University teaching labs keep asking us for a benchtop ultrasonic plotter: a three-axis gantry that draws fine lines and dots of ink with a piezo-driven glass pipette. Students will print sensors and test arrays on it, and the department's workshop will look after it with hand tools and plain machines. Plan on 25 a year.

The deck has to take two 384-well plates (127.76 x 85.48 mm, 10.4 high, wells 5.5 deep at 4.5 pitch) with a flat 200 x 200 mm sample beside them. The tip must reach the floor of every well and all of the sample, and lift at least 60 mm off the deck. I want steps of 10 µm or finer, 40 mm/s across the deck, 15 mm/s up and down, and 1.5 kg carried at the head. With the head anywhere, cables included, it must stay within 900 mm wide, 700 deep and 500 high. Two people have to carry it, so keep it under 40 kg.

The dispensing element is settled: a 1 mm glass pipette, 13 mm long, glued along the edge of a 2.5 x 5 x 0.5 mm piezo plate, its tip 8 mm below the plate. It runs on up to 10 V and also senses the surface. Tips break all the time, so a student should be able to swap one in five minutes, and must see the tip live on a screen. The control box exists: 24 V, 5 A and the bus on a DA-15 plug with female contacts, the dispenser on RJ11. The camera goes to the computer by USB 3.0 type B. The head mustn't drop when the power goes. Students will run it into its end stops, and now and then into a plate; nothing but the pipette should suffer.

The designer's answer:

**Travel from two plates and a sample**

With the plates one behind the other, their wells span 254.5 mm front to back. Across, one plate's wells (67.5), its rim (9) and the sample (200) make 277 mm, and the cartridge needs 8.5 mm beside a plate when the tip is on the deck. I take 300 mm in Y and 350 mm in X, which leaves room to place things by hand. Z gets 70 mm, from the deck up.

**An arm over a still deck**

A moving deck would sweep over 500 mm front to back. That fits in 700, but it shakes open wells of ink at every line. A bridge on two Y stages also fits, but it closes the right side and needs two slides kept parallel across the deck. I choose one Y stage at the left, with the X stage as a cantilever over a fixed deck. The front and right stay open for loading.

The price is tilt. At the right end of X, about 3.9 kg of Z stage, head and payload hangs 428 mm from the Y centreline: 16 N m, and about 25 N m with the arm's own weight. The Y table therefore runs on four long blocks on two size 9 rails, 34 mm apart. 25 N m / 34 mm is 735 N a rail, or 370 N a block. The load also hangs ahead of the blocks, which brings the worst one to about 500 N, against 2.55 kN. Y table, saddle, arm bracket and channels are C45 steel, three times as stiff as aluminium. A steel rail on an aluminium channel would also bow: over 403 mm and 10 K their lengths part by 0.05 mm. I still expect the tip to sit about 0.4 mm lower at the right end than at the left; the piezo maps the surface and takes that out.

**Small steps at 40 mm/s**

A belt on a 40 mm pulley turn gives 100 µm per half step, and a 5 mm screw gives 12.5. Both miss 10 µm without finer microsteps or a reducer. A ball screw of 2 mm lead gives 2/400 = 5 µm, driven directly. It must then turn at 1200 rpm for 40 mm/s; Z needs 450 rpm for 15.

Y moves about 12 kg. Acceleration at 1 m/s² and friction come to perhaps 40 N, or 14 N mm at the screw. Spinning up the screw itself adds about 10 N mm, and the rotor more, to be worked out from the chosen motor's inertia. The NEMA 23 motor, held to 0.9 A of its 2 A, gives about 0.25 N m at standstill: 2π x 0.25 / 0.002 x 0.9 = 700 N. The NEMA 17 on Z gives about 500 N. An angular contact pair takes the thrust at the motor end. At the far end the screw's journal slides in a small bearing, so the screw can grow.

**One channel for X and Y**

Both use the same 415 mm channel, 60 mm wide, with the screw between the rails. Y fills it with 300 mm of travel and a 100 mm table, X with 350 and 50. X has room for only one block on each rail. A second pair would cost about 40 mm of travel and leave little margin for placing plate and sample. I keep the travel. The weaker resistance to a sideways crash stays open: the X driver must be held to less current, as the check below works out.

**Finding the deck without hitting it hard**

The piezo finds the surface, so Z's lower limit may lie beyond it: the sensor trips 1 mm past the deck and a padded stop screw stands at 1.5 mm. Otherwise the limit could stop the tip short wherever the arm stands high. On X and Y, sensors trip 1.5 mm past the travel and urethane bumpers meet the table at 3 mm.

Without power, 2.2 kg on the Z screw gives 2.2 x 9.81 x 2 / 2π x 0.9 = 6 N mm. The motor's detent is about 15, so I leave out a brake.

**A pipette that breaks and comes back to its place**

Hung on its two wires, the piezo would swing at every touch. Clamped all over, it couldn't vibrate. An acetal cartridge grips 1.2 mm of its 2.5 mm width between a ledge and a jaw, and the rest stays free with the glass. The wires are bowed and only carry current. With its lead out of a snap clip, one M2.5 screw from the front and one RJ11 plug change the cartridge, and a rib in the holder sets its height.

The cartridge ends 8 mm above the tip, so it clears a plate by 2.5 mm with the tip on a well's floor. A USB camera with a stick lens looks down at 37° from vertical, past the cartridge. Three hand slides of 3 mm each way bring it onto a new tip, and a white LED lights it.

**Few wires over two moving axes**

With drivers in the control box, X and Z would each send four motor wires and six sensor wires through the chains. Instead each motor carries its driver in a rear cap. The Y chain then holds five cables: X power, Z power, bus, dispenser and camera. The X chain holds four. Every second link has a separator between the drives' cables and the other two.

**Made 25 times a year**

No mould pays at this number. Most plates and blocks are milled from 6061 and anodised; the base is of 12.7 mm plate. The channels are milled from stress-relieved bar, and their backs and rail seats are ground last. Lids, retainers and chain shelves are laser-cut. The deck is 3 mm stainless sheet, which takes wiping with solvent. Screws, nuts, rails, motors, couplings, chains, camera and slides are bought.

**Building and mending it**

Each stage is built on the bench: rails, blocks, table and screw, bearings, motor, driver, sensors, cover. The ball nut floats 0.4 mm in its bore and is tightened with the table near the motor end; the far bearing is bonded with the table at its end. Both so line up with the rails. Y goes onto the base on two risers, then come saddle, arm, column, head, chains and cables. Dowels set X square to Y. Windows in the housings reach the coupling. Two screws free the socket box with all its cables.

**Check against the brief**

- Wells and sample: met. Every well floor is in reach, and about 227 x 300 mm remains for the sample. Wells deeper than about 7.5 mm can't be emptied.
- Lift: met, 70 mm.
- Step: met, 5 µm commanded. There are no encoders, so accuracy is to be tested and lost steps go unnoticed.
- Speed with 1.5 kg: to be tested, since torque at 1200 rpm depends on the driver.
- Room: met. Height is 403 mm, depth about 615; within the 700 allowed, 140 mm remain behind the rear sockets for their plugs. Width is about 780 by estimate, with the cable arch at the right end.
- Mass: met, 36 kg at most.
- Swap in five minutes: to be tested. A shorter pipette also needs the lower sensor and stop reset.
- Upkeep with hand tools and plain machines: not shown yet. A workshop has to try it on the first machine, above all changing a ball nut and the bonded far bearing.
- Live view: met over the sample. The lens stands at its working distance, 21 mm from the tip, and the line of sight passes the cartridge's lower edge by 2 mm. Down in a well the camera looks through the plate's wall, which is to be tested.
- Control box: the sockets match; the current drawn is to be measured.
- Head holds without power: to be tested on the chosen motor.
- End stops: to be tested. The nuts carry 1.8 kN (Z 1.3) against 700 N (Z 500).
- Running into a plate: missed at full force. Sideways, 700 N at 136 mm from the X screw is 95 N m, against some 37 that the X blocks bear, and it twists Z's single rail with about 65 N m. Front to back, with the head at the right end, 700 N x 453 mm / (2 x 50 mm) puts 3.2 kN on each Y block, against 2.55, and 700 N x 107 mm / 29.5 mm puts 2.5 kN on each Z block, against 1.86. All these blocks can be marked. From above, Z's stop should take over before a well plate harms the 7075 head arm, which is to be tested. On something taller, a full stall of 500 N bends the tenon at the arm's root with 500 x 62 / 61 = 510 MPa and twists it with 240. Together that is about 650, where it yields at 503, so it keeps a set; its two M3 screws come near their limit too. Before release the driver boards need larger sense resistors: a plate also meets the head 123 mm below the X screw, so 37 N m / (136 + 123) mm allows X about 140 N, or 0.18 A. Whether that still gives 40 mm/s, and spares all blocks and the head arm when the spinning motor and screw add their momentum, has to be tested first.

Two more weak spots: clamping shifts the piezo's resonance by an amount that only a first sample will show, and the stages' sides are open. At 700 N a table can crush a finger there, so before release either the lower current must leave a push, measured at these gaps and under the head, that does a finger no harm, or the plotter needs a hood, under 4 kg and within the allowed room, that cuts the 24 V when opened. The model still lacks both the larger sense resistors and a hood. The machine has no stop button, so each comes with a lead that has a latching one, for 5 A at 24 V DC. It goes between the control box's plug and the DA-15 socket, passes the bus through and breaks the 24 V. From that socket round the left side to the front is about 1 m, so the button hangs on a 1.5 m branch of the lead and lies on the bench at the front, in the user's reach. The model lacks this lead too.

design.py (build123d, millimetres) builds the pieces and their assembly, and ends with product, the parts list, where each made piece names the folder of its shop programs. Its other words: bodies: what moves as one, the first standing still; joins: how the copies of a body hold; joints: a tree, each at 0 in the pose drawn; stops: copies that meet at the end of a range; loops: pins that close a linkage; couples: gears, screws, belts and cables; cables: drawn only; order: each copy with the way it comes from, and how far; show: about six seconds of the product at work; yearly: how many are made in a year; spec: the ratings, loads, sizes and flows of such a product; drives: what moves each axis; tools: tool points with their payload. Part 1 of 3:

FILE: design.py
"""Benchtop ultrasonic microplotter: a three-axis cantilever gantry that carries a piezo-driven glass pipette."""
import math
from collections import defaultdict
from functools import cache
from types import SimpleNamespace as Sizes

from build123d import *


# ---- Screws and holes
PITCH = {2: 0.4, 2.5: 0.45, 3: 0.5, 4: 0.7, 5: 0.8, 6: 1}
CLEARANCE = {2: 2.4, 2.5: 2.9, 3: 3.4, 4: 4.5, 5: 5.5, 6: 6.6}
COUNTERBORE = {2.5: 5, 3: 6, 4: 8, 5: 10, 6: 11}
CAP_HEAD = {2: 3.8, 2.5: 4.5, 3: 5.5, 4: 7, 5: 8.5, 6: 10}  # ISO 4762
HEX_KEY = {2: 1.5, 2.5: 2, 3: 2.5, 4: 3, 5: 4, 6: 5}
PAN_HEAD = {2: (4, 1.6), 2.5: (5, 2.1), 3: (5.6, 2.4)}  # ISO 7045
SUNK_HEAD = 2.24  # ISO 10642, times the thread
DOWEL_D, DOWEL_L = 3, 10
LEAD_IN, SNUG = 0.3, 0.05
GRIND_STOCK = 0.2

# ---- Base, deck and what lies on it
BASE_W, BASE_D, BASE_T, BASE_TOP = 640, 550, 12.7, 40
UNDERSIDE = BASE_TOP - BASE_T
FOOT_D, FOOT_H, FOOT_STUD, FOOT_STUD_L = 52, 12, 6, 7
FEET = [(x, y) for x in (78, BASE_W - 78) for y in (57, BASE_D - 57)]
DECK_W, DECK_D, DECK_T, DECK_INSET = 423, 348, 3, 12
DECK_X, DECK_TOP = BASE_W - DECK_W, BASE_TOP + DECK_T
DECK_HOLES = [(x, y) for x in (DECK_INSET, DECK_W - DECK_INSET) for y in (DECK_INSET, DECK_D - DECK_INSET)]
MICROPLATE_W, MICROPLATE_L, MICROPLATE_H, WELL_PITCH = 85.48, 127.76, 10.4, 4.5  # ANSI/SLAS, 384 wells
WELL_W, WELL_DEPTH, WELL_TAPER = 3.6, 5.5, 9  # low-volume wells, shallower than the tip is long
SKIRT_H, SKIRT_STEP, MICROPLATE_WALL, SKIRT_RIB_PITCH = 2.4, 1.75, 1, 18
MICROPLATES = [(303, 101), (303, 252)]
FILM_W, FILM_D, FILM_T, FILM_AT = 74, 58, 0.125, (460, 125)

# ---- Risers under the Y stage. The rear one reaches out over the base's edge, to the end of the channel
RISER_W, RISER_H, RISER_LEG = 60, 54, 20
TUNNEL_W, TUNNEL_H = 20, 28
FRONT_RISER = Sizes(y=134, length=143, top=143, feet=(16, 127), dowel=35, stage_holes=(0, 1, 2), stage_dowels=(0, 1))
REAR_RISER = Sizes(y=366, length=181, top=230, feet=(16, 165), dowel=146, stage_holes=(6, 8, 10, 11, 12), stage_dowels=(3, 4))

# ---- Socket box beside the rear riser: two screws from above free it and all the cables
SOCKET_BOX = Sizes(x=190, y=486, w=60, length=61, h=58, chamber=(44, 53), wall=14, screws=42, screw_seat=32)
GRIP_T, GRIP_SQUEEZE, GRIP_SLIT = 8, 0.5, 0.5  # rubber block in the box's tunnel
GRIP_HOLES = [(-4.5, 5, 4), (4.5, 12.5, 5), (-4.5, 12.5, 4.5), (4.5, 20, 4.5), (-4.5, 20, 4.5), (4.5, 5, 5)]  # across, up, cable
SOCKET_PLATE_T, SOCKET_FLANGE, SOCKET_PITCH, SOCKET_DEPTH, SOCKET_PLAY = 3, 39, 33.3, 15, 0.6  # DA-15 screw pitch
SOCKET_PLATE_HOLES = [(x, z) for x in (-26, 26) for z in (6, SOCKET_BOX.h - 6)]
SOCKETS = {"Motor": Sizes(z=9, w=27.5, h=10.7, flange=(12.5, 1)),  # D-sub DA-15
           "Dispenser": Sizes(z=25, w=14, h=13, flange=(16, 2), mouths=[(9.9, 6.9, 0), (3.5, 2, -4.4)]),  # RJ11, with its latch
           "Camera": Sizes(z=43, w=16, h=15, flange=(18, 2), mouths=[(8.45, 7.8, -1.55), (6.1, 3.2, 3.85)])}  # USB 3.0 Standard-B, 10.9 high
D_SHELL = Sizes(w=25.25, h=8.36, slant=10, high=5.9, wall=0.45, pin_pitch=2.74, rows=2.84)  # DA-15 with pins, inside its shell
JACK_POST = Sizes(flats=4.75, high=5.9, stud=5, thread=2.85)  # takes the plug's 4-40 UNC screws

# ---- Guides: miniature profile rail, size 9
RAIL_W, RAIL_H, RAIL_WAIST, RAIL_PITCH, RAIL_SINK, RAIL_START = 9, 6.5, 7.4, 20, 3.5, 11.5
BLOCK_W, BLOCK_TOP, BLOCK_GAP, BLOCK_ACROSS, BLOCK_THREAD = 20, 10, 2, 15, 3
SHORT_BLOCK = Sizes(length=28.9, steel=18.9, pitch=10)
LONG_BLOCK = Sizes(length=39.9, steel=29.9, pitch=16)
SHOULDER, RAIL_PLAY, Z_RAIL_PLAY, SEAT_CORNER, RUN_OUT = 1.5, 0.2, 0.5, 3.5, (7.5, 0.3)  # the wheel runs out into a relief at the seats' closed end

# ---- Stages. In a stage x runs from the motor along the travel, y across, z up from the channel's back.
NEMA23 = Sizes(side=56.4, length=41, front=8, rear=14, bolts=47.14, hole=5.1, pilot=38.1, boss=1.6, shaft=6.35, reach=21, notch=4.6)
NEMA17 = Sizes(side=42.3, length=40, front=9, rear=7, bolts=31, hole=3.4, pilot=22, boss=2, shaft=5, reach=24, notch=0)
FLANGE_T, TIE_BOLT_SINK = 5, 6
FIXED_BEARING = Sizes(bore=8, outside=19, width=6, ring=11.5)
Z_FIXED_BEARING = Sizes(bore=5, outside=14, width=5, ring=7.6)
SMALL_BEARING = Sizes(bore=6, outside=13, width=5, ring=8.2)
XY = Sizes(name="XY", length=415, start=10, width=60, wall=23, inside=55, floor=6, axis=24, rails=(-17, 17), rail_length=403, rail_screw=8,
           housing=57, top=43, seat=43, bearing_wall=15, motor_wall=9, window=42, side_window=(8, 35), corner=4.2, pilot=34,
           housing_holes=[(-23, 17), (23, 17)], housing_screw=(4, 20), key_hole=8, dowels=[(-17, 3), (17, 3)],
           end_holes=[(-25, 3), (0, 7), (25, 3)], bumper=8, bumpers=[(-22, 31), (22, 31)], sensor_side=-1, sensor_lift=0,
           plate_holes=[(-23, 31), (23, 31), (-15, 5), (15, 5)], plate_t=10, plate_bore=26, plate_screw=12,
           cover_w=62, cover_t=3, cover_holes=12, cover_screw=8, motor=NEMA23, cap=26,
           bearing=FIXED_BEARING, retainer=33, retainer_bore=16, retainer_circle=26, retainer_angles=(0, 90, 180, 270),
           screw=10, lead=2, lock_pitch=1, lock_nut=(13, 6), journal=22, drive=6, drive_end=13, coupling=(20, 30),
           nut=18, nut_body=19, flange=(35, 22, 5), nut_circle=27, nut_screw=("Button", 4, 10),
           core=54, bridge=(24, 38), wings=(32, 43), table_top=49, block_seat=33.5, block_screw=20,
           thrust={"rated": 400, "peak": 700, "speed": 40})
ZS = Sizes(name="Z", length=155, start=11, width=40, wall=17, inside=27, floor=3, axis=22, rails=(0,), rail_length=143, rail_screw=6,
           housing=47, top=37, seat=32, bearing_wall=12, motor_wall=11, window=23, side_window=(7, 29), corner=2.7, pilot=26,
           housing_holes=[(-16.5, 12.5), (16.5, 12.5)], housing_screw=(3, 16), key_hole=4.5, dowels=[(-16.5, 4.5), (16.5, 4.5)],
           end_holes=[(-16.5, 12.5), (16.5, 12.5)], bumper=6, bumpers=[(-16, 27), (16, 27)], sensor_side=1, sensor_lift=1.2,
           plate_holes=[(-16.4, 26), (16.4, 26), (-7, 5), (7, 5)], plate_t=7, plate_bore=18, plate_screw=10,
           cover_w=34, cover_t=2.5, cover_holes=10, cover_screw=6, motor=NEMA17, cap=29.1,
           bearing=Z_FIXED_BEARING, retainer=25, retainer_bore=11, retainer_circle=19.5, retainer_angles=(0, 180),
           screw=8, lead=2, lock_pitch=0.5, lock_nut=(10, 5), journal=19, drive=4, drive_end=8, coupling=(14, 20),
           nut=14, nut_body=12, flange=(27, 18, 4), nut_circle=21, nut_screw=("Button", 3, 10),
           core=26, bridge=(18, 31), wings=(18, 28), table_top=37, block_seat=26.5, block_screw=16,
           thrust={"rated": 300, "peak": 500, "speed": 15})
END_WALL, NOTCH_W, RIB_W, RIB_H = 5, 37, 13, 12  # inside the XY channel
RIB_HOLES = [25 + 30 * k for k in range(13)]  # M5 from behind
RIB_DOWELS = (10, 70, 130, 220, 340)
ARM_DOWELS = RIB_DOWELS[1:3]
Z_MOUNT_HOLES = [(x, y) for x in (85, 122) for y in (-16.5, 16.5)]
KEEL, KEEL_H, KEEL_FRONT = (-7, 6.7), 3, (8.5, 32)  # under the X and Y tables
COVER_LAP, END_PLATE_T, GROOVE_W, GROOVE_D = 9, 8, 5, 0.4
PRELOAD_GAP, RETAINER_T, SPACER_L, SPIGOT_L, FAR_GAP = 0.2, 3, 4, 2, 0.5
FLOAT, CLIP_GROOVE, CLIP_T, CLIP_ROOM = 0.4, 5.7, 0.7, 11.8  # the screw's far journal slides in its bearing
COUPLING_RELIEF = 0.6  # only a coupling's hubs touch the shafts, so that its slit middle can bend
NUT_ANGLES = (30, 150, 210, 330)
# The nut's screws are tightened, and the far bearing is bonded, with the table run up to them: so both line up with the rails
NUT_FLOAT, GLUE_GAP = 0.4, 0.2
OVERTRAVEL, TRIP = 3, 1.5  # bumper and sensor beyond the travel
BUMPER_SUNK, FAR_BUMPER, HEAD_RECESS = 4, 2, (8.5, 2.3)  # the recesses take the nut's screw heads as the bumpers yield
# The piezo finds the surface. Z's lower sensor and stop lie past the deck, so that the tip reaches all of it however the arm sags;
# both are set to the pipette in use, with a reserve for a shorter one
STOPPER = Sizes(at=(-14.5, 24), m=4, length=16, pad=(6, 2.5), head=2, nut=(7, 3.2), reserve=2, trip=1, past=1.5)
SENSOR_W, SENSOR_T, SENSOR_H, SENSOR_SLOT, SENSOR_LUG, SENSOR_HOLE_Z = 13.4, 6, 13, 5, 4, 3
SENSOR_HOLES, SENSOR_PLUG = (-12, -19), Sizes(y=10, w=5, h=4, length=4.5, engaged=4)
SENSOR_LEAD, LEAD_PITCH, LEAD_DROP = 2.5, 2.7, 0.3  # X's two leads run one under the other, behind the arm's lower edge
ARM_CLIP = Sizes(first=170, pitch=110, count=4, length=10, foot=6, wall=0.8)  # hold those leads off the Y cover
FLAG_T, FLAG_FINGER, FLAG_TIP, FLAG_OUT, FLAG_HOLES = 6, 3, 8, 4, (27, 33)  # long enough to stay in the beam up to the hard stop

Y_AXIS = Sizes(name="Y", stage=XY, frame=Plane((129, 181, BASE_TOP + RISER_H), (0, 1, 0), (0, 0, 1)), travel=300, at=132,
               table=100, block=LONG_BLOCK, blocks=(30, 80), wing_holes=(27, 83), fixed="base", moving="arm")
X_AXIS = Sizes(name="X", stage=XY, frame=Plane((155, 298, 176), (1, 0, 0), (0, -1, 0)), travel=350, at=235,
               table=50, block=LONG_BLOCK, blocks=(30,), wing_holes=(19, 35), fixed="arm", moving="cross slide")
Z_AXIS = Sizes(name="Z", stage=ZS, frame=Plane((432, 239, 277), (0, 0, -1), (0, -1, 0)), travel=70, at=38,
               table=66, block=SHORT_BLOCK, blocks=(22, 51.5), wing_holes=(27, 47), fixed="cross slide", moving="head")
X_TABLE_NOSE = 7  # its core stands ahead of its wings, and so stops the head clear of the Y stage's sensors
WING_HOLE_Y, Z_WING_HOLE_Y, WING_DOWEL = 37.5, 22.5, 55

# ---- Driver caps and their board. Seen from the lid, x is to the right and the plugs leave at -y.
CAVITY_W, CAVITY_Y, CAVITY_R, CAP_FLOOR, CAP_BACK, LID_T = 39, (-25.5, 19.5), 4.2, 6.5, -28.2, 2
CAP_CHAMFER, CAP_HOLES, MOTOR_WIRES = 2, [(0, -9.5), (0, 9.5)], (12.5, 0)
WIRE_HOLE, BUSH_BORE, WIRE_PITCH, PORT_DEPTH = 11, 5, 1.4, 7  # the motor's plug passes the bare hole
LID_HOLES, LID_SMALL_HOLE = [(-23.5, 15), (15, 23.5), (23.5, -16), (-23.5, -16)], (-8.5, 23.5)
BOARD_W, BOARD_Y, BOARD_T, BOARD_R = 38, (-25, 19), 1.6, 4
BOARD_HOLES = [(-14.5, 14.5), (14.5, 14.5), (2.3, -20.5)]
STANDOFF, TALL_STANDOFF, STANDOFF_STUD = 6, 15, 6
BOARD_Z = CAP_FLOOR + STANDOFF
COOLER = Sizes(x=-2.5, w=10, d=9, pad=1, gap=0.8)  # a boss and a soft pad lead the chopper's heat into the cap
PORTS = {"Power": Sizes(x=12, w=9, h=7.3, deep=9.2, plug=(8.4, 11.1, 16), ways=2, rows=1, pitch=3.81),  # 3.81 mm terminal plug
         "Signal": Sizes(x=-10.5, w=14, h=9.6, deep=12.7, plug=(13, 8.3, 8), ways=6, rows=2, pitch=2)}  # JST PUD, latched
PEGS = Sizes(d=1.65, apart=11.8, behind=2.4)  # of the signal header
MOTOR_PORT = Sizes(x=-13.5, mouth=-6.25, w=9.9, h=4.8, deep=7.6, plug=(9, 4.5, 4), ways=4, rows=1, pitch=2)  # JST PH under the board

# ---- Between the stages
# Y table, saddle and bracket carry the whole arm, and so are of steel, which is three times as stiff as aluminium
SADDLE_W, SADDLE_Y, SADDLE_T = 86, (303.5, 415), 10
BRACKET_X, BRACKET_D, BRACKET_LOW, BRACKET_H, BRACKET_RAMP = (100, 320), 36, 27, 50.5, (165, 200)  # behind the arm
BRACKET_HOLES = [(x, y) for x in (108, 156) for y in (311, 326)]
BRACKET_DOWELS = [(x, 318.5) for x in (104.5, 166)]  # set X square to Y
BRACKET_POCKET, BRACKET_WEB = (198, 314, 6, 40), 10
ADAPTER_W, ADAPTER_T, ADAPTER_LIP, ADAPTER_SEAT, ADAPTER_RELIEF = 54, 10, 3, 1, 8
SHELF_T = 3
# Each shelf's top ends short of its chain's last pin, so that the last link can dip into the bend at the end of the travel
Y_SHELF = Sizes(x=39, y=(326, 352), screws=(331, 347), notch=6, notch_r=2)
X_SHELF = Sizes(x=(428, 455), back=335, foot=280, screws=(434, 446), screw_z=285)

# ---- Cable chains: x runs from the fixed pin towards the bend
Y_CHAIN = Sizes(name="Y", pitch=28, high=23, wide=36, radius=65, links=15, bar=13, end=36, solved=(4, 9, 10), lanes=(12, 6.5, 1, -6.5, -12), separator=-3,
                frame=Plane((57, 312, BASE_TOP + 12), (0, 1, 0), (0, 0, 1)), fixed="base", moving="arm")
X_CHAIN = Sizes(name="X", pitch=20, high=19, wide=28, radius=48, links=25, bar=8, end=225, solved=(5, 24, 25), lanes=(-8.5, -3.6, 3.4, 8), separator=0,
                frame=Plane((232, 319, 213.5), (1, 0, 0), (0, 0, 1)), fixed="arm", moving="cross slide")
CHAIN_CHEEK, CHAIN_BAR_T, CHAIN_PIN, CHAIN_PLAY, CHAIN_LIFT = 3, 2, 5, 0.2, 0.5
SEPARATOR_T = 1.5  # in every second link; keeps the drives' cables from those of camera and piezo
TIED_D = 4.5  # the camera's and the dispenser's cable
FIXED_END, MOVING_END, END_SCREW_IN, END_SCREW_Y = 27, 19, 5, 6.5

Z_PLATE_W, Z_PLATE_H, Z_PLATE_T, Z_PLATE_FOOT = 58, 145, 6, 104
# Each piece between the Z plate and the pipette is located in the one before it: by a tenon, a shoulder, a groove and a rib
HEAD_ARM = Sizes(x=412.5, z=116, w=12, h=6.5, length=44, pitch=6.8, holes=(155, 160.5), tenon=(11.5, 6, 4), tenon_r=1.6)
LAMP_BLOCK = Sizes(x=408, y=150, z=104, w=36, d=14, h=12, shoulder=1.5, nose=(8, 32), nose_z=(-3, 8), nose_d=17, face=6)
HOLDER = Sizes(x=443, y=146, z=104, w=17, d=20, h=15, rib=(8, 13), rib_t=2, lead_in=0.5, holes=(153.5, 160), hole_z=3.5)
CARTRIDGE = Sizes(x=448.5, y=136, z=94, w=12, d=10, h=24, cover=2, groove=4.5, groove_d=4.1, groove_x=7.5, screw_x=2.6, screws=(4, 13), seat_z=20.5)
LEAD_COLLAR = Sizes(z=17, w=7, h=3)  # takes a pull on the lead
PIEZO, PIPETTE_D, PIPETTE_L, TIP_BELOW, LEAD_STUB, CORE_D = (2.5, 0.5, 5), 1, 13, 8, 14, 0.4
# The cover's jaw clamps one long edge of the piezo on a ledge in the body; the other edge and the glass are free to vibrate
PIEZO_CLAMP = Sizes(grip=1.2, stop=1.5, corner=1.1, relief=1, play=0.2, squeeze=0.04, heel=1.2, slit=0.2, slit_l=10, slit_r=1.6)
CORE_BOW = Sizes(out=1.5, length=4, radius=1)  # slack between the sheath and the piezo
LAMP_D, LAMP_BORE, LAMP_SUNK, LAMP_CABLE = 5, 5.1, 7, 4
# Optics: z runs from the tip up the line of sight, y to the back
SIGHT_ANGLE, CAMERA_SIDE, CAMERA_AT, CAMERA_L = 37, 29, 80, 30
LENS_TUBE, LENS_FLANGE, LENS_AT, C_MOUNT = 11, 33, (21, 64), 25.4  # C-mount, 1 inch x 32
CAMERA_HOLES = [(2, 104), (9, 104)]
CAMERA_SEAMS, CAMERA_SCREWS, CAMERA_LIGHT = (4, 27.5), [(-9, 87), (-5, 87)], (10, -11)
MOUNT = Sizes(z=(98, 122), t=4.5, front=-11, back=38, flange=(-40, 5), holes=[(-33, 104), (-33, 114)])
ADJUSTER = Sizes(x=-38, z=108, side=25, holes=16, travel=6, dovetail=(10, 2, 13), spare_holes=[(-45.5, 100.5), (-45.5, 115.5)])
# A third slide, between the mount and the camera, finds the tip from front to back
DEPTH = Sizes(z=104, w=20, slide=4, base=6, length=33, tongue=15, holes=(-8, 19), lip=2, sunk=3.2, knob=(-19.5, 14, 4))
CAMERA_BRACKET = Sizes(z=(166, 226), spine=6, pad=(178, 214), reach=48, holes=(171, 221))
RJ11 = Sizes(w=9.7, h=6.6, length=13, engaged=9, play=0.3, latch=3.2, jack=(14, 13, 24), foot=(11, 4))  # 6P2C modular plug, and a stick-on jack for it
LEAD_CLIP = Sizes(x=465, high=5.5)  # on top of the camera bracket's spine
USB_PLUG = Sizes(x=-8, w=9, d=20, length=36)
IO_PLUG = Sizes(x=6, y=-6, d=8, length=22)

# ---- Places that follow from the sizes
X, Y, Z = Vector(1, 0, 0), Vector(0, 1, 0), Vector(0, 0, 1)
LOW, HIGH = (Align.CENTER, Align.CENTER, Align.MIN), (Align.CENTER, Align.CENTER, Align.MAX)
STAGE_X, Y_START, STAGE_Z = Y_AXIS.frame.origin
X_START, ARM_Y, ARM_Z = X_AXIS.frame.origin
COLUMN_X, COLUMN_Y, Z_START = Z_AXIS.frame.origin
ARM_EDGE = ARM_Z - XY.width / 2
SADDLE_Z = STAGE_Z + XY.table_top
BRACKET_Z = SADDLE_Z + SADDLE_T
Z_PLATE_Y = COLUMN_Y - ZS.table_top - Z_PLATE_T
LEAD_X, LEAD_Y = CARTRIDGE.x + CARTRIDGE.groove_x, CARTRIDGE.y + CARTRIDGE.groove_d / 2
PIEZO_Z = CARTRIDGE.z
TIP = Vector(LEAD_X + 1, LEAD_Y, PIEZO_Z - TIP_BELOW)
PIEZO_SHOULDER = TIP.X - PIPETTE_D / 2 - PIEZO[0] - CARTRIDGE.x
PIEZO_LEDGE = PIEZO_SHOULDER + PIEZO_CLAMP.grip
SIGHT = Pos(TIP) * Rot(0, SIGHT_ANGLE, 0)
SLIDE_FACE = -CAMERA_SIDE / 2 - DEPTH.slide
MOUNT_FACE = SLIDE_FACE - DEPTH.base
CUT = Mode.SUBTRACT


# ================================================================ Features
def entering(point, way):
    """The place of a hole's mouth or a screw's head: its -z points along way."""
    return Plane(Vector(point), z_dir=-Vector(way)).location


def slab(xs, ys, zs, mode=Mode.ADD):
    """A box between two values on each axis."""
    with Locations((min(xs), min(ys), min(zs))):
        Box(*(abs(b - a) for a, b in (xs, ys, zs)), align=Align.MIN, mode=mode)


def across(width):
    return -width / 2, width / 2


def rod(points, way, d, length, mode=Mode.ADD):
    with Locations(*[entering(p, way) for p in points]):
        Cylinder(d / 2, length, align=HIGH, mode=mode)


def drill(points, way, d, depth):
    rod(points, way, d, depth, CUT)


def cone(points, way, d, depth):
    """A countersink of 90 degrees."""
    with Locations(*[entering(p, way) for p in points]):
        Cone(d / 2 - depth, d / 2, depth, align=HIGH, mode=CUT)


def tap(points, way, m, depth):
    """A blind thread; its tap drill runs two pitches further."""
    drill(points, way, m, depth)
    drill(points, way, round(m - PITCH[m], 2), depth + 2 * PITCH[m])


def ream(points, way):
    """A blind H7 hole for half of a dowel."""
    drill(points, way, DOWEL_D, DOWEL_L / 2 + 0.5)
    drill(points, way, DOWEL_D - 0.2, DOWEL_L / 2 + 1.2)


def locate(points, way):
    """Takes two dowels: the first in a hole, the second in a slot that points at it."""
    first, second = map(Vector, points)
    ream([first], way)
    with BuildSketch(Plane(second, second - first, way)) as slot:
        SlotOverall(DOWEL_D + 1.2, DOWEL_D + 0.02)
    extrude(slot.sketch, amount=DOWEL_L / 2 + 0.5, mode=CUT)


def counterbore(points, way, m, depth, sunk):
    drill(points, way, CLEARANCE[m], depth)
    drill(points, way, COUNTERBORE[m], sunk)


def countersink(points, way, m, depth):
    drill(points, way, CLEARANCE[m], depth)
    cone(points, way, SUNK_HEAD * m, (SUNK_HEAD - 1) * m / 2)


def seat(point, way, d, depth):
    """A bored seat with its lead-in."""
    drill([point], way, d, depth)
    cone([point], way, d + 2 * LEAD_IN, 2 * LEAD_IN)


def pocket(plane, xs, ys, radius, depth):
    """A milled pocket, sunk from the plane against its normal."""
    with BuildSketch(plane) as outline:
        with Locations((sum(xs) / 2, sum(ys) / 2)):
            RectangleRounded(abs(xs[1] - xs[0]), abs(ys[1] - ys[0]), radius)
    extrude(outline.sketch, amount=-depth, mode=CUT)


def at_x(x, spots):
    return [(x, y, z) for y, z in spots]


def at_y(y, spots):
    return [(x, y, z) for x, z in spots]


def at_z(z, spots):
    return [(x, y, z) for x, y in spots]


def circle_of(d, angles, centre=0):
    return [(d / 2 * math.cos(math.radians(a)), centre + d / 2 * math.sin(math.radians(a))) for a in angles]


def square_of(side, x=0, y=0):
    return [(x + a, y + b) for a in across(side) for b in across(side)]


# ================================================================ Hole patterns that two pieces share
def rail_holes(s):
    return [(RAIL_START + RAIL_PITCH * (k + 0.5), y) for y in s.rails for k in range(s.rail_length // RAIL_PITCH)]


def block_holes(axis):
    return [(x + dx, y + dy) for x in axis.blocks for y in axis.stage.rails for dx in across(axis.block.pitch) for dy in across(BLOCK_ACROSS)]


def wing_holes(axis):
    y = Z_WING_HOLE_Y if axis is Z_AXIS else WING_HOLE_Y
    return [(x, side * y) for x in axis.wing_holes for side in (-1, 1)]


def cover_holes(s, x):
    return [(x, -s.cover_holes), (x, s.cover_holes)]


def sensor_places(axis):
    """The flag on the table's far face enters a beam at each end of the travel."""
    start = axis.stage.start + axis.table
    return start - TRIP, start + axis.travel + FLAG_T + (STOPPER.trip if axis is Z_AXIS else TRIP)


def sensor_holes(s, places):
    return [(x + dx, s.sensor_side * s.width / 2, SENSOR_HOLE_Z + s.sensor_lift) for x in sorted(set(places)) for dx in SENSOR_HOLES]


def flag_holes(s):
    return [(s.sensor_side * (s.width / 2 + FLAG_OUT), z) for z in FLAG_HOLES]


def riser_feet(riser):
    return [(side * RISER_LEG, y) for side in (-1, 1) for y in riser.feet]


def riser_stage_holes(riser):
    return [(0, Y_START + RIB_HOLES[k] - riser.y) for k in riser.stage_holes]


def riser_stage_dowels(riser):
    return [(0, Y_START + RIB_DOWELS[k] - riser.y) for k in riser.stage_dowels]


def riser_dowels():
    return [(STAGE_X - RISER_LEG, riser.y + riser.dowel) for riser in (FRONT_RISER, REAR_RISER)]


def socket_box_screws():
    return [(x, SOCKET_BOX.wall / 2) for x in across(SOCKET_BOX.screws)]


def head_arm_screws():
    return [(HEAD_ARM.x + x, HEAD_ARM.z + HEAD_ARM.h / 2) for x in across(HEAD_ARM.pitch)]


def depth_holes():
    return [(y, DEPTH.z) for y in DEPTH.holes]


def arm_holes():
    return [(X_START + x, ARM_Z) for x in RIB_HOLES[1:5]]


def chain_end_holes(chain, moving):
    """Where the screws of an end bracket meet what it stands on."""
    x = chain.end - MOVING_END if moving else -FIXED_END
    z = 2 * chain.radius * moving - chain.high / 2 - CHAIN_LIFT
    return [chain.frame.from_local_coords((x + END_SCREW_IN, y, z)) for y in (-END_SCREW_Y, END_SCREW_Y)]


def adjuster_holes():
    return square_of(ADJUSTER.holes, ADJUSTER.x, ADJUSTER.z)


def sighted(point):
    return (SIGHT * Pos(point)).position


# ================================================================ Base
def make_base_plate():
    with BuildPart() as plate:
        slab((0, BASE_W), (0, BASE_D), (-BASE_T, 0))
        tap([(DECK_X + x, y, 0) for x, y in DECK_HOLES], -Z, 4, 8.5)
        tap([(p.X, p.Y, 0) for p in chain_end_holes(Y_CHAIN, False)], -Z, 3, 6.5)
        tap([(SOCKET_BOX.x + x, SOCKET_BOX.y + y, 0) for x, y in socket_box_screws()], -Z, 5, 9.3)
        locate(at_z(0, riser_dowels()), -Z)
        tap(at_z(-BASE_T, FEET), Z, FOOT_STUD, 8.5)
        for riser in (FRONT_RISER, REAR_RISER):
            counterbore([(STAGE_X + x, riser.y + y, -BASE_T) for x, y in riser_feet(riser)], Z, 6, BASE_T, 6.5)
    return plate.part


def make_deck():
    with BuildPart() as deck:
        slab((0, DECK_W), (0, DECK_D), (0, DECK_T))
        fillet(deck.edges().filter_by(Axis.Z), 1)
        countersink(at_z(DECK_T, DECK_HOLES), -Z, 4, DECK_T)
    return deck.part


def riser_block(riser):
    slab(across(RISER_W), (0, riser.length), (0, RISER_H))
    slab(across(RISER_W), (0, riser.top), (TUNNEL_H, RISER_H))
    slab(across(TUNNEL_W), (0, riser.length), (0, TUNNEL_H), CUT)
    tap(at_z(0, riser_feet(riser)), Z, 6, 12)
    ream([(-RISER_LEG, riser.dowel, 0)], Z)
    drill(at_z(TUNNEL_H, riser_stage_holes(riser)), Z, CLEARANCE[5], RISER_H)
    locate(at_z(RISER_H, riser_stage_dowels(riser)), -Z)


def make_front_riser():
    with BuildPart() as riser:
        riser_block(FRONT_RISER)
    return riser.part


def make_rear_riser():
    with BuildPart() as riser:
        riser_block(REAR_RISER)
    return riser.part


def make_socket_box():
    b = SOCKET_BOX
    with BuildPart() as box:
        slab(across(b.w), (0, b.length), (0, b.h))
        pocket(Plane.XY.offset(b.chamber[1]), across(b.chamber[0]), (b.wall, 2 * b.length), 8.5, b.chamber[1])
        slab(across(TUNNEL_W), (0, b.wall), (0, TUNNEL_H), CUT)
        counterbore(at_z(b.h, socket_box_screws()), -Z, 5, b.h, b.h - b.screw_seat)
        tap(at_y(b.length, SOCKET_PLATE_HOLES), -Y, 3, 6)
    return box.part


def make_cord_grip():
    """The cables go in through the slits; the tunnel squeezes it shut, so that no pull reaches the sockets."""
    with BuildPart() as grip:
        slab(across(TUNNEL_W + 2 * GRIP_SQUEEZE), (-GRIP_SQUEEZE, TUNNEL_H + GRIP_SQUEEZE), (0, GRIP_T))
        for x, y, d in GRIP_HOLES:
            drill([(x, y, 0)], Z, d, GRIP_T)
            slab((x, math.copysign(TUNNEL_W, x)), [y + side for side in across(GRIP_SLIT)], (0, GRIP_T), CUT)
    return grip.part


def make_socket_plate():
    with BuildPart() as plate:
        with BuildSketch():
            with Locations((0, SOCKET_BOX.h / 2)):
                RectangleRounded(SOCKET_BOX.w, SOCKET_BOX.h - 1, 1.5)
            for socket in SOCKETS.values():
                with Locations((0, socket.z)):
                    Rectangle(socket.w + SOCKET_PLAY, socket.h + SOCKET_PLAY, mode=CUT)
        extrude(amount=SOCKET_PLATE_T)
        drill(at_z(0, SOCKET_PLATE_HOLES), Z, CLEARANCE[3], SOCKET_PLATE_T)
        drill([(x, s.z, 0) for s in SOCKETS.values() for x in across(SOCKET_PITCH)], Z, 3, SOCKET_PLATE_T)
    return plate.part


# ================================================================ Stages
def channel_holes(s, axes):
    drill(at_z(0, rail_holes(s)), Z, 3, s.floor)
    ream(at_x(0, s.dowels), X)
    ream(at_x(s.length, s.dowels), -X)
    tap(at_x(s.length, s.end_holes), -X, 3, 5)
    tap(sensor_holes(s, [x for axis in axes for x in sensor_places(axis)]), -s.sensor_side * Y, 3, 5)


def make_xy_channel():
    """Of stress-relieved bar; its back, and from that the rail seats, are ground last."""
    s, beyond = XY, XY.length + 10
    rail_edge = s.rails[1] - RAIL_W / 2
    with BuildPart() as channel:
        slab((0, s.length), across(s.width), (0, s.wall))
        top = Plane.XY.offset(s.wall)
        pocket(top, (END_WALL, beyond), across(s.inside), SEAT_CORNER, s.wall - RIB_H)
        slab((0, END_WALL), across(NOTCH_W), (RIB_H, s.wall), CUT)
        for side, shoulder in ((-1, rail_edge), (1, rail_edge - RAIL_PLAY)):  # the rail at -y is the master
            pocket(top, (END_WALL, beyond), (side * RIB_W / 2, side * s.inside / 2), SEAT_CORNER, s.wall - s.floor - SHOULDER)
            pocket(top, (END_WALL, beyond), (side * shoulder, side * s.inside / 2), SEAT_CORNER, s.wall - s.floor)
            pocket(top, (END_WALL, END_WALL + RUN_OUT[0]), (side * shoulder, side * s.inside / 2), SEAT_CORNER, s.wall - s.floor + RUN_OUT[1])
        channel_holes(s, (X_AXIS, Y_AXIS))
        drill(at_x(0, s.housing_holes), X, s.housing_screw[0], END_WALL + 3)
        drill([(x, 0, 0) for x in RIB_HOLES], Z, 5, RIB_H)
        ream([(x, 0, 0) for x in RIB_DOWELS], Z)
    return channel.part


def make_z_channel():
    s = ZS
    with BuildPart() as channel:
        slab((0, s.length), across(s.width), (0, s.wall))
        slab((0, s.length), across(s.inside), (s.floor + SHOULDER, s.wall), CUT)
        slab((0, s.length), (-RAIL_W / 2, RAIL_W / 2 + Z_RAIL_PLAY), (s.floor, s.wall), CUT)
        channel_holes(s, (Z_AXIS,))
        tap(at_x(0, s.housing_holes), X, s.housing_screw[0], 5)
        tap(at_z(0, Z_MOUNT_HOLES), Z, 3, 7.5)
    return channel.part


def table_block(axis):
    """The table reaches round the cover with two wings; the ball nut sits in its near face."""
    s, length = axis.stage, (0, axis.table)
    underside = s.floor + BLOCK_TOP
    with BuildSketch(Plane.XY.offset(underside)) as core:
        Rectangle(axis.table, s.core, align=(Align.MIN, Align.CENTER))
        if s is XY:  # clears the channel's round corners as the bumpers yield
            chamfer(core.vertices().group_by(Axis.X)[0], SEAT_CORNER)
    extrude(core.sketch, amount=s.bridge[0] - underside)
    slab(length, across(2 * s.wings[1]), s.bridge)
    for side in (-1, 1):
        slab(length, (side * s.wings[0], side * s.wings[1]), (s.bridge[1], s.table_top))
    if s is XY:
        with BuildSketch(Plane.XY.offset(underside)) as keel:
            with Locations((0, sum(KEEL) / 2)):
                Rectangle(axis.table, KEEL[1] - KEEL[0], align=(Align.MIN, Align.CENTER))
            Rectangle(*KEEL_FRONT, align=(Align.MIN, Align.CENTER))
            fillet([v for v in keel.vertices() if abs(v.X - KEEL_FRONT[0]) < 0.1 and abs(v.Y) < 10], 2.2)
        extrude(keel.sketch, amount=-KEEL_H)
    drill([(0, 0, s.axis)], X, s.screw + 1, axis.table)
    seat((0, 0, s.axis), X, s.nut + NUT_FLOAT, s.nut_body + 0.3)
    tap(at_x(0, circle_of(s.nut_circle, NUT_ANGLES, s.axis)), X, s.nut_screw[1], s.nut_screw[2] - s.flange[2] + 1.1)
    counterbore(at_z(s.bridge[1], block_holes(axis)), -Z, 3, s.bridge[1], s.bridge[1] - s.block_seat)
    tap(at_x(axis.table, flag_holes(s)), -X, 3, 7)


def make_y_table():
    with BuildPart() as table:
        table_block(Y_AXIS)
        tap(at_z(XY.table_top, wing_holes(Y_AXIS)), -Z, 5, 11.5)
        ream([(WING_DOWEL, y, XY.table_top) for y in across(2 * WING_HOLE_Y)], -Z)
    return table.part


def make_x_table():
    with BuildPart() as table:
        table_block(X_AXIS)
        for side in (-1, 1):
            pocket(Plane.XY.offset(XY.table_top), (-XY.core, X_TABLE_NOSE), (side * XY.core / 2, side * XY.core), XY.corner, XY.table_top)
        counterbore(at_z(XY.bridge[0], wing_holes(X_AXIS)), Z, 4, XY.table_top, 3)
    return table.part


def make_z_table():
    with BuildPart() as table:
        table_block(Z_AXIS)
        tap(at_z(ZS.table_top, wing_holes(Z_AXIS)), -Z, 3, 7)
    return table.part


def coupling_housing(s):
    """Holds the fixed bearings; windows on three sides reach the lock nut and the coupling."""
    window = (s.motor_wall - s.housing, -s.bearing_wall)
    with BuildPart() as housing:
        slab((-s.housing, 0), across(s.width), (0, s.top))
        slab((-COVER_LAP, 0), across(s.width), (s.seat, s.top + 1), CUT)
        pocket(Plane.XZ.offset(s.width / 2), window, s.side_window, s.corner, s.width)
        pocket(Plane.XY.offset(s.top), window, across(s.window), 2.7, s.top - s.axis)
        seat((-s.housing, 0, s.axis), X, s.pilot, s.housing - s.bearing_wall)
        seat((-s.bearing_wall, 0, s.axis), X, s.bearing.outside, 2 * s.bearing.width - PRELOAD_GAP)
        drill([(0, 0, s.axis)], -X, s.retainer_bore, s.bearing_wall)
        drill(at_x(0, circle_of(s.retainer_circle, s.retainer_angles, s.axis)), -X, 3, s.bearing_wall)
        drill(at_x(0, s.housing_holes), -X, CLEARANCE[s.housing_screw[0]], s.bearing_wall)
        drill(at_x(-s.housing, s.housing_holes), X, s.key_hole, s.motor_wall + 1)
        tap(at_x(-s.housing, s.plate_holes), X, 3, s.plate_screw - s.plate_t + 4.3)
        locate(at_x(0, s.dowels), -X)
        drill(at_x(0, s.bumpers), -X, s.bumper, BUMPER_SUNK)
        tap(at_z(s.seat, cover_holes(s, -COVER_LAP / 2)), -Z, 3, s.cover_screw - s.cover_t + 0.8)
        if s is XY:
            drill(at_x(0, circle_of(s.nut_circle, NUT_ANGLES, s.axis)), -X, *HEAD_RECESS)
        else:
            tap([(Z_START - X_SHELF.screw_z, x - COLUMN_X, 0) for x in X_SHELF.screws], Z, 3, 7)
    return housing.part


def make_xy_housing():
    return coupling_housing(XY)


def make_z_housing():
    return coupling_housing(ZS)


def retainer(s):
    with BuildPart() as ring:
        Cylinder(s.retainer / 2, RETAINER_T, align=LOW)
        Hole(s.retainer_bore / 2)
        with Locations(*circle_of(s.retainer_circle, s.retainer_angles)):
            Hole(CLEARANCE[3] / 2)
    return ring.part


def make_xy_bearing_retainer():
    return retainer(XY)


def make_z_bearing_retainer():
    return retainer(ZS)


def spacer(s):
    with BuildPart() as ring:
        Cylinder((s.bearing.ring - 0.2) / 2, SPACER_L, align=LOW)
        Hole(s.bearing.bore / 2 + 0.05)
    return ring.part


def make_xy_bearing_spacer():
    return spacer(XY)


def make_z_bearing_spacer():
    return spacer(ZS)


def motor_plate(s):
    """Takes the NEMA flange and its pilot at z = 0, and centres in the housing by a spigot."""
    with BuildPart() as plate:
        slab(across(s.motor.side), across(s.motor.side), (0, s.plate_t))
        rod([(0, 0, s.plate_t)], Z, s.pilot - 0.05, SPIGOT_L)
        chamfer(plate.edges().group_by(Axis.Z)[-1], LEAD_IN)
        drill([(0, 0, 0)], Z, s.plate_bore, s.plate_t + SPIGOT_L)
        seat((0, 0, 0), Z, s.motor.pilot + 0.1, s.motor.boss + 0.5)
        drill(at_z(0, square_of(s.motor.bolts)), Z, 4 if s is XY else 3, s.plate_t)
        counterbore([(y, z - s.axis, 0) for y, z in s.plate_holes], Z, 3, s.plate_t, 3.5)
    return plate.part


def make_xy_motor_plate():
    return motor_plate(XY)


def make_z_motor_plate():
    return motor_plate(ZS)


def end_plate(s):
    with BuildPart() as plate:
        slab((0, END_PLATE_T), across(s.width), (0, s.seat))
        seat((0, 0, s.axis), X, SMALL_BEARING.outside + GLUE_GAP, FAR_GAP + SMALL_BEARING.width)
        drill([(0, 0, s.axis)], X, CLIP_ROOM, END_PLATE_T)
        drill(at_x(0, s.end_holes), X, CLEARANCE[3], END_PLATE_T)
        locate(at_x(0, s.dowels), X)
        if s is XY:
            drill(at_x(0, s.bumpers), X, s.bumper, BUMPER_SUNK)
        else:
            drill(at_x(0, [STOPPER.at]), X, STOPPER.m, END_PLATE_T)
        tap(at_z(s.seat, cover_holes(s, END_PLATE_T - COVER_LAP / 2)), -Z, 3, s.cover_screw - s.cover_t + 0.8)
    return plate.part


def make_xy_end_plate():
    return end_plate(XY)


def make_z_end_plate():
    return end_plate(ZS)


def cover_screws(s):
    return cover_holes(s, -COVER_LAP / 2) + cover_holes(s, s.length + END_PLATE_T - COVER_LAP / 2)


def cover(s):
    length = (-COVER_LAP, s.length + END_PLATE_T)
    with BuildPart() as strip:
        slab(length, across(s.cover_w), (0, s.cover_t))
        if s is XY:
            for y in across(2 * s.cover_holes):
                slab(length, (y - GROOVE_W / 2, y + GROOVE_W / 2), (s.cover_t - GROOVE_D, s.cover_t), CUT)
        countersink(at_z(s.cover_t, cover_screws(s)), -Z, 3, s.cover_t)
    return strip.part


def make_xy_cover():
    return cover(XY)


def make_z_cover():
    return cover(ZS)


def make_limit_flag():
    finger = SENSOR_W / 2 - FLAG_OUT
    with BuildPart() as flag:
        with BuildSketch() as outline:
            with Locations((finger + FLAG_FINGER / 2, sum(FLAG_HOLES) / 2)):
                Rectangle(7.7, 13, align=(Align.MAX, Align.CENTER))
            with Locations((finger, FLAG_TIP)):
                Rectangle(FLAG_FINGER, FLAG_HOLES[0] - FLAG_TIP, align=(Align.CENTER, Align.MIN))
            fillet(outline.vertices().sort_by_distance((finger - FLAG_FINGER / 2, FLAG_HOLES[0] - 3.5, 0))[0], 2.2)
        extrude(amount=FLAG_T)
        drill([(0, y, 0) for y in FLAG_HOLES], Z, CLEARANCE[3], FLAG_T)
    return flag.part


# ================================================================ Driver caps
def notch_corners(motor, corners):
    """Takes the room for the flange screws' heads out of a sketch."""
    with Locations(*[(x + math.copysign(10 - motor.notch, x), y + math.copysign(10 - motor.notch, y)) for x, y in corners]):
        RectangleRounded(20, 20, motor.notch, mode=CUT)


def cap_outline(s):
    with BuildSketch() as outline:
        with Locations((0, CAP_BACK)):
            Rectangle(s.motor.side, s.motor.side / 2 - CAP_BACK, align=(Align.CENTER, Align.MIN))
        chamfer(outline.vertices(), CAP_CHAMFER)
        if s.motor.notch:
            notch_corners(s.motor, [(x, y) for x, y in square_of(s.motor.bolts) if y > 0])
    return outline.sketch


def driver_cap(s):
    with BuildPart() as cap:
        extrude(cap_outline(s), amount=s.cap)
        pocket(Plane.XY.offset(s.cap), across(CAVITY_W), CAVITY_Y, CAVITY_R, s.cap - CAP_FLOOR)
        slab([COOLER.x + x for x in across(COOLER.w)], across(COOLER.d), (CAP_FLOOR, BOARD_Z - COOLER.gap))
        for port in PORTS.values():  # open to the rim, so that the plugs pass at their full height
            slab([port.x + x for x in across(port.w + 2)], (CAP_BACK, CAP_BACK + PORT_DEPTH), (BOARD_Z + BOARD_T - 1, s.cap), CUT)
        drill(at_z(0, BOARD_HOLES), Z, 3, CAP_FLOOR)
        drill(at_z(0, [MOTOR_WIRES]), Z, WIRE_HOLE, CAP_FLOOR)
        drill(at_z(0, CAP_HOLES), Z, CLEARANCE[3], CAP_FLOOR)
        if s is XY:
            tap(at_z(s.cap, LID_HOLES), -Z, 3, 7)
            tap(at_z(s.cap, [LID_SMALL_HOLE]), -Z, 2, 5)
    return cap.part


def make_xy_driver_cap():
    return driver_cap(XY)


def make_z_driver_cap():
    return driver_cap(ZS)


def make_xy_lid():
    with BuildPart() as lid:
        extrude(cap_outline(XY), amount=LID_T)
        drill(at_z(0, LID_HOLES), Z, CLEARANCE[3], LID_T)
        drill(at_z(0, [LID_SMALL_HOLE]), Z, CLEARANCE[2], LID_T)
    return lid.part


def make_z_lid():
    with BuildPart() as lid:
        extrude(cap_outline(ZS), amount=ZS.cover_t)
        countersink(at_z(ZS.cover_t, BOARD_HOLES), -Z, 3, ZS.cover_t)
    return lid.part


def make_driver_board():
    with BuildPart() as board:
        with BuildSketch():
            with Locations((0, sum(BOARD_Y) / 2)):
                RectangleRounded(BOARD_W, BOARD_Y[1] - BOARD_Y[0], BOARD_R)
        extrude(amount=BOARD_T)
        drill(at_z(0, BOARD_HOLES), Z, 3.2, BOARD_T)
        drill([(PORTS["Signal"].x + x, BOARD_Y[0] + PEGS.behind, 0) for x in across(PEGS.apart)], Z, PEGS.d, BOARD_T)
    return board.part


# ================================================================ Between the stages
def make_saddle():
    table = Y_START + Y_AXIS.at - SADDLE_Y[0]
    with BuildPart() as saddle:
        slab(across(SADDLE_W), (0, SADDLE_Y[1] - SADDLE_Y[0]), (0, SADDLE_T))
        drill([(y, table + x, 0) for x, y in wing_holes(Y_AXIS)], Z, CLEARANCE[5], SADDLE_T)
        locate([(x, table + WING_DOWEL, 0) for x in across(2 * WING_HOLE_Y)], Z)
        drill([(x - STAGE_X, y - SADDLE_Y[0], 0) for x, y in BRACKET_HOLES], Z, 5, SADDLE_T)
        ream([(x - STAGE_X, y - SADDLE_Y[0], SADDLE_T) for x, y in BRACKET_DOWELS], -Z)
        tap([(-SADDLE_W / 2, y - SADDLE_Y[0], SADDLE_T / 2) for y in Y_SHELF.screws], X, 3, 7)
    return saddle.part


def make_arm_bracket():
    """Carries the X stage on its front face and the X chain on its top; x as in the product."""
    (left, right), (x0, x1, z0, z1) = BRACKET_X, BRACKET_POCKET
    with BuildPart() as bracket:
        with BuildSketch(Plane.XZ) as side:
            Polygon((left, 0), (right, 0), (right, BRACKET_H), (BRACKET_RAMP[1], BRACKET_H), (BRACKET_RAMP[0], BRACKET_LOW), (left, BRACKET_LOW), align=None)
            fillet([v for v in side.vertices() if abs(v.X - BRACKET_RAMP[0]) < 0.1], 10)
        extrude(amount=-BRACKET_D)
        pocket(Plane.XZ.offset(-BRACKET_WEB), (x0, x1), (z0, z1), 6.5, BRACKET_D)
        drill([(x, 0, z - BRACKET_Z) for x, z in arm_holes()], Y, CLEARANCE[5], BRACKET_WEB)
        locate([(X_START + x, 0, ARM_Z - BRACKET_Z) for x in ARM_DOWELS], Y)
        locate([(x, y - ARM_Y, 0) for x, y in BRACKET_DOWELS], Z)
        counterbore([(x, y - ARM_Y, BRACKET_LOW) for x, y in BRACKET_HOLES], -Z, 5, BRACKET_LOW, 6)
        tap([(p.X, p.Y - ARM_Y, BRACKET_H) for p in chain_end_holes(X_CHAIN, False)], -Z, 3, 6.5)
    return bracket.part

def make_z_adapter():
    """Hangs on the X table by its lip; the Z channel lies in its groove."""
    wing, table = XY.wings[1], X_START + X_AXIS.at - COLUMN_X
    with BuildPart() as adapter:
        slab(across(ADAPTER_W), (-ADAPTER_SEAT, ADAPTER_T), (-wing, wing + ADAPTER_LIP))
        slab(across(ADAPTER_W), (ADAPTER_T, ADAPTER_T + ADAPTER_LIP), (wing, wing + ADAPTER_LIP))
        slab((-ZS.width / 2, ZS.width / 2 + 0.1), (-ADAPTER_SEAT, 0), (-wing, wing + ADAPTER_LIP), CUT)
        slab(across(ADAPTER_RELIEF), (0, ADAPTER_SEAT), (-wing, wing + ADAPTER_LIP), CUT)  # clears the tips of the rail's screws
        drill([(table + x, ADAPTER_T, z) for x, z in wing_holes(X_AXIS)], -Y, 4, ADAPTER_T + ADAPTER_SEAT)
        counterbore([(y, ADAPTER_T, Z_START - x - ARM_Z) for x, y in Z_MOUNT_HOLES], -Y, 3, ADAPTER_T, 4)
    return adapter.part


def shelf(width, reach, drop):
    """An angle of sheet: its top lies at z = 0 and reaches to +x, its leg hangs at x = 0."""
    with BuildSketch(Plane.XZ) as section:
        Polygon((0, -drop), (SHELF_T, -drop), (SHELF_T, -SHELF_T), (reach, -SHELF_T), (reach, 0), (0, 0), align=None)
        fillet(section.vertices().sort_by_distance((0, 0, 0))[0], 2 * SHELF_T)
        fillet(section.vertices().sort_by_distance((SHELF_T, -SHELF_T, 0))[0], SHELF_T)
    extrude(section.sketch, amount=-width)


Y_SHELF_AT = Plane((STAGE_X - SADDLE_W / 2, Y_SHELF.y[1], chain_end_holes(Y_CHAIN, True)[0].Z), -X, Z)
X_SHELF_AT = Plane((X_SHELF.x[1], COLUMN_Y, chain_end_holes(X_CHAIN, True)[0].Z), Y, Z)
Y_SHELF_SCREWS = [(STAGE_X - SADDLE_W / 2 - SHELF_T, y, SADDLE_Z + SADDLE_T / 2) for y in Y_SHELF.screws]
X_SHELF_SCREWS = [(x, COLUMN_Y + SHELF_T, X_SHELF.screw_z) for x in X_SHELF.screws]


def shelf_holes(place, chain, screws):
    drill([place.to_local_coords(p) for p in chain_end_holes(chain, True)], -Z, 3, SHELF_T)
    drill([place.to_local_coords(Vector(p)) for p in screws], -X, CLEARANCE[3], SHELF_T)


def make_y_chain_shelf():
    """Only its foot, which lies on the saddle's side, has the full width."""
    reach, drop = Y_SHELF_AT.origin.X - Y_SHELF.x, Y_SHELF_AT.origin.Z - SADDLE_Z
    with BuildPart() as angle:
        shelf(Y_SHELF.y[1] - Y_SHELF.y[0], reach, drop)
        pocket(Plane.YZ.offset(reach), (-SHELF_T, Y_SHELF.notch), (SADDLE_T - drop, SHELF_T), Y_SHELF.notch_r, reach)
        shelf_holes(Y_SHELF_AT, Y_CHAIN, Y_SHELF_SCREWS)
    return angle.part


def make_x_chain_shelf():
    with BuildPart() as angle:
        shelf(X_SHELF.x[1] - X_SHELF.x[0], X_SHELF.back - COLUMN_Y, X_SHELF_AT.origin.Z - X_SHELF.foot)
        shelf_holes(X_SHELF_AT, X_CHAIN, X_SHELF_SCREWS)
    return angle.part


# ================================================================ Head
def make_z_plate():
    a, table = HEAD_ARM, Z_START - Z_AXIS.at - Z_PLATE_FOOT
    w, h, deep = a.tenon
    with BuildPart() as plate:
        slab(across(Z_PLATE_W), (0, Z_PLATE_T), (0, Z_PLATE_H))
        drill([(y, 0, table - x) for x, y in wing_holes(Z_AXIS)], Y, CLEARANCE[3], Z_PLATE_T)
        pocket(Plane((a.x - COLUMN_X, 0, a.z + a.h / 2 - Z_PLATE_FOOT), X, -Y), across(w + SNUG), across(h + SNUG), a.tenon_r, deep)
        drill([(x - COLUMN_X, Z_PLATE_T, z - Z_PLATE_FOOT) for x, z in head_arm_screws()], -Y, CLEARANCE[3], Z_PLATE_T)
        tap([(Z_PLATE_W / 2, Z_PLATE_T / 2, z - Z_PLATE_FOOT) for z in CAMERA_BRACKET.holes], -X, 3, 7)
    return plate.part


def make_head_arm():
    a = HEAD_ARM
    w, h, deep = a.tenon
    with BuildPart() as arm:
        slab(across(a.w), (-a.length, -0.1), (0, a.h))
        with BuildSketch(Plane((0, deep, a.h / 2), X, Y)):
            RectangleRounded(w, h, a.tenon_r)
        extrude(amount=-2 * deep)
        tap([(x, deep, a.h / 2) for x in across(a.pitch)], -Y, 3, 9.5)
        drill([(0, y - Z_PLATE_Y, 0) for y in a.holes], Z, 2.5, a.h)
    return arm.part


LAMP_MOUTH = Vector(LAMP_BLOCK.nose[1] - LAMP_BLOCK.face / 2, LEAD_Y - LAMP_BLOCK.y, LAMP_BLOCK.nose_z[0] + LAMP_BLOCK.face / 2)
LAMP_WAY = (X - Z).normalized()
LAMP_BACK = LAMP_MOUTH - LAMP_WAY * LAMP_SUNK


def make_lamp_block():
    b = LAMP_BLOCK
    with BuildPart() as block:
        slab((0, b.w), (0, b.d), (0, b.h + b.shoulder))
        slab((0, HEAD_ARM.x + HEAD_ARM.w / 2 - b.x), (0, b.d), (b.h, b.h + b.shoulder), CUT)
        with BuildSketch(Plane.XZ) as nose:
            with Locations((b.nose[0], b.nose_z[0])):
                Rectangle(b.nose[1] - b.nose[0], b.nose_z[1] - b.nose_z[0], align=Align.MIN)
            chamfer(nose.vertices().group_by(Axis.X)[-1].sort_by(Axis.Y)[0], b.face)
        extrude(amount=b.nose_d)
        drill([LAMP_MOUTH], -LAMP_WAY, LAMP_BORE, LAMP_SUNK)
        with Locations(entering(LAMP_BACK, -LAMP_WAY)):  # the drill's point
            Cone(0, LAMP_BORE / 2, 0.3 * LAMP_BORE, align=HIGH, mode=CUT)
        drill([(LAMP_BACK.X, b.d, LAMP_BACK.Z)], -Y, LAMP_CABLE, b.d - LAMP_BACK.Y + 1)
        drill([(HEAD_ARM.x - b.x, y - b.y, 0) for y in HEAD_ARM.holes], Z, CLEARANCE[2.5], b.h)
        tap([(b.w, y - b.y, HOLDER.hole_z) for y in HOLDER.holes], -X, 2.5, 7.3)
    return block.part


def make_cartridge_holder():
    h, c, b = HOLDER, CARTRIDGE, LAMP_BLOCK
    with BuildPart() as holder:
        slab((0, h.w), (0, h.d), (0, h.h))
        slab((0, h.w), (-h.rib_t, 0), h.rib)
        chamfer(holder.faces().sort_by(Axis.Y)[0].edges(), h.lead_in)
        slab((0, b.x + b.w - h.x), (b.y - h.y, b.y + b.d + SNUG - h.y), (0, h.h), CUT)
        counterbore([(h.w, y - h.y, h.hole_z) for y in h.holes], -X, 2.5, h.w, 2.7)
        tap([(c.x + c.screw_x - h.x, -h.rib_t, c.z + c.seat_z - h.z)], Y, 2.5, 7)
    return holder.part


def collar_outline(centre):
    with BuildSketch(Plane(centre, X, -Y)) as outline:
        SlotOverall(LEAD_COLLAR.w, LEAD_COLLAR.h)
    return outline.sketch


def make_cartridge_body():
    """The groove is shallower than the lead is thick, so the cover squeezes the lead."""
    c, h, p = CARTRIDGE, HOLDER, PIEZO_CLAMP
    left, right = [c.groove_x + side for side in across(c.groove)]
    ledge = (c.groove_d + PIEZO[1]) / 2
    with BuildPart() as body:
        slab((0, c.w), (0, c.d), (0, c.h))
        pocket(Plane.XZ, (left, right), (PIEZO[2] + p.stop, c.h + p.corner), p.corner, c.groove_d)
        slab((PIEZO_LEDGE, right), (0, c.groove_d), (0, c.h), CUT)
        slab((PIEZO_SHOULDER, right), (0, ledge), (0, PIEZO[2]), CUT)  # the piezo lies against a shoulder and under a stop
        drill([(PIEZO_SHOULDER, 0, PIEZO[2])], Y, p.relief, ledge)  # clears its corner
        slab((0, c.w), (c.d - h.rib_t - 0.2, c.d), (h.z + h.rib[0] - c.z - SNUG, h.z + h.rib[1] - c.z + SNUG), CUT)  # seats on the holder's rib
        extrude(collar_outline(Vector(c.groove_x, 0, LEAD_COLLAR.z)), amount=c.groove_d, dir=Y, mode=CUT)
        tap([(c.screw_x, 0, z) for z in c.screws], Y, 2, 5)
        drill([(c.screw_x, 0, c.seat_z)], Y, CLEARANCE[2.5], c.d)
    return body.part


def make_cartridge_cover():
    c, p = CARTRIDGE, PIEZO_CLAMP
    jaw = (c.groove_d - PIEZO[1]) / 2 + p.squeeze
    with BuildPart() as lid:
        slab((0, c.w), (-c.cover, 0), (0, c.h))
        pocket(Plane.XZ.offset(p.slit), (p.heel, c.w + p.slit_r), (-p.slit_r, p.slit_l), p.slit_r, p.slit)  # stays open, so the lower screw bears on heel and jaw
        slab((PIEZO_SHOULDER + p.play, PIEZO_LEDGE), (-p.slit, jaw), (0, PIEZO[2] - p.play))
        drill([(c.screw_x, 0, z) for z in c.screws], -Y, CLEARANCE[2], c.cover)
        drill([(c.screw_x, 0, c.seat_z)], -Y, CLEARANCE[2.5], c.cover)
    return lid.part


CAMERA_BRACKET_AT = Vector(COLUMN_X + Z_PLATE_W / 2, Z_PLATE_Y, CAMERA_BRACKET.z[0])
ADJUSTER_BACK = Z_PLATE_Y - TIP.Y


def make_camera_bracket():
    b, foot = CAMERA_BRACKET, CAMERA_BRACKET.z[0]
    with BuildPart() as bracket:
        with BuildSketch(Plane.XZ) as outline:
            Rectangle(b.spine, b.z[1] - foot, align=Align.MIN)
            with Locations((0, b.pad[0] - foot)):
                Rectangle(b.reach, b.pad[1] - b.pad[0], align=Align.MIN)
            fillet([v for v in outline.vertices() if v.X > 1 and 1 < v.Y < b.z[1] - foot - 1], 3.5)
        extrude(amount=-Z_PLATE_T)
        drill([(0, Z_PLATE_T / 2, z - foot) for z in b.holes], X, CLEARANCE[3], b.spine)
        drill([sighted(p) - CAMERA_BRACKET_AT for p in at_y(ADJUSTER_BACK, adjuster_holes())], Y, CLEARANCE[3], Z_PLATE_T)
    return bracket.part


def make_camera_mount():
    """An angle: its flange lies on the adjuster, its leg carries the depth slide."""
    m = MOUNT
    with BuildPart() as mount:
        slab((MOUNT_FACE - m.t, MOUNT_FACE), (m.front, m.back), m.z)
        slab((m.flange[0], MOUNT_FACE), (m.back - m.flange[1], m.back), m.z)
        drill(at_y(m.back, m.holes), -Y, CLEARANCE[3], m.flange[1])
        drill(at_x(MOUNT_FACE, depth_holes()), -X, CLEARANCE[3], m.t)
    return mount.part


# ================================================================ Bought: fasteners
def make_cap_screw(m, length):
    with BuildPart() as screw:
        Cylinder(CAP_HEAD[m] / 2, m, align=LOW)
        chamfer(screw.edges().sort_by(Axis.Z)[-1], m / 10)
        Cylinder(m / 2, length, align=HIGH)
        with BuildSketch(Plane.XY.offset(m)):
            RegularPolygon(HEX_KEY[m] / 2, 6, major_radius=False)
        extrude(amount=-0.55 * m, mode=CUT)
    return screw.part


def domed_screw(m, length, d, high):
    with BuildSketch(Plane.XZ) as section:
        with BuildLine():
            Polyline((d / 4, high), (0, high), (0, -length), (m / 2, -length), (m / 2, 0), (d / 2, 0), (d / 2, high / 5))
            RadiusArc((d / 2, high / 5), (d / 4, high), -0.6 * d)
        make_face()
    revolve(section.sketch, Axis.Z)


def make_button_screw(m, length):
    with BuildPart() as screw:
        domed_screw(m, length, 1.9 * m, 0.55 * m)
        with BuildSketch(Plane.XY.offset(0.55 * m)):
            RegularPolygon(m / 3, 6, major_radius=False)
        extrude(amount=-0.35 * m, mode=CUT)
    return screw.part


def make_pan_screw(m, length):
    d, high = PAN_HEAD[m]
    with BuildPart() as screw:
        domed_screw(m, length, d, high)
        with Locations((0, 0, high)):
            Box(d / 2, m / 5, high / 2, align=HIGH, mode=CUT)
            Box(m / 5, d / 2, high / 2, align=HIGH, mode=CUT)
    return screw.part


def make_sunk_screw(m, length):
    with BuildPart() as screw:
        Cone(m / 2, SUNK_HEAD * m / 2, (SUNK_HEAD - 1) * m / 2, align=HIGH)
        Cylinder(m / 2, length, align=HIGH)
        with BuildSketch():
            RegularPolygon(m / 3, 6, major_radius=False)
        extrude(amount=-0.4 * m, mode=CUT)
    return screw.part


def make_nut(m, flats, high):
    with BuildPart() as nut:
        with BuildSketch():
            RegularPolygon(flats / 2, 6, major_radius=False)
            Circle(m / 2, mode=CUT)
        extrude(amount=high)
    return nut.part


def make_jack_post():
    p = JACK_POST
    with BuildPart() as post:
        with BuildSketch():
            RegularPolygon(p.flats / 2, 6, major_radius=False)
        extrude(amount=p.high)
        Cylinder(1.5, p.stud, align=HIGH)
        drill([(0, 0, p.high)], -Z, p.thread, p.high - 1)
    return post.part
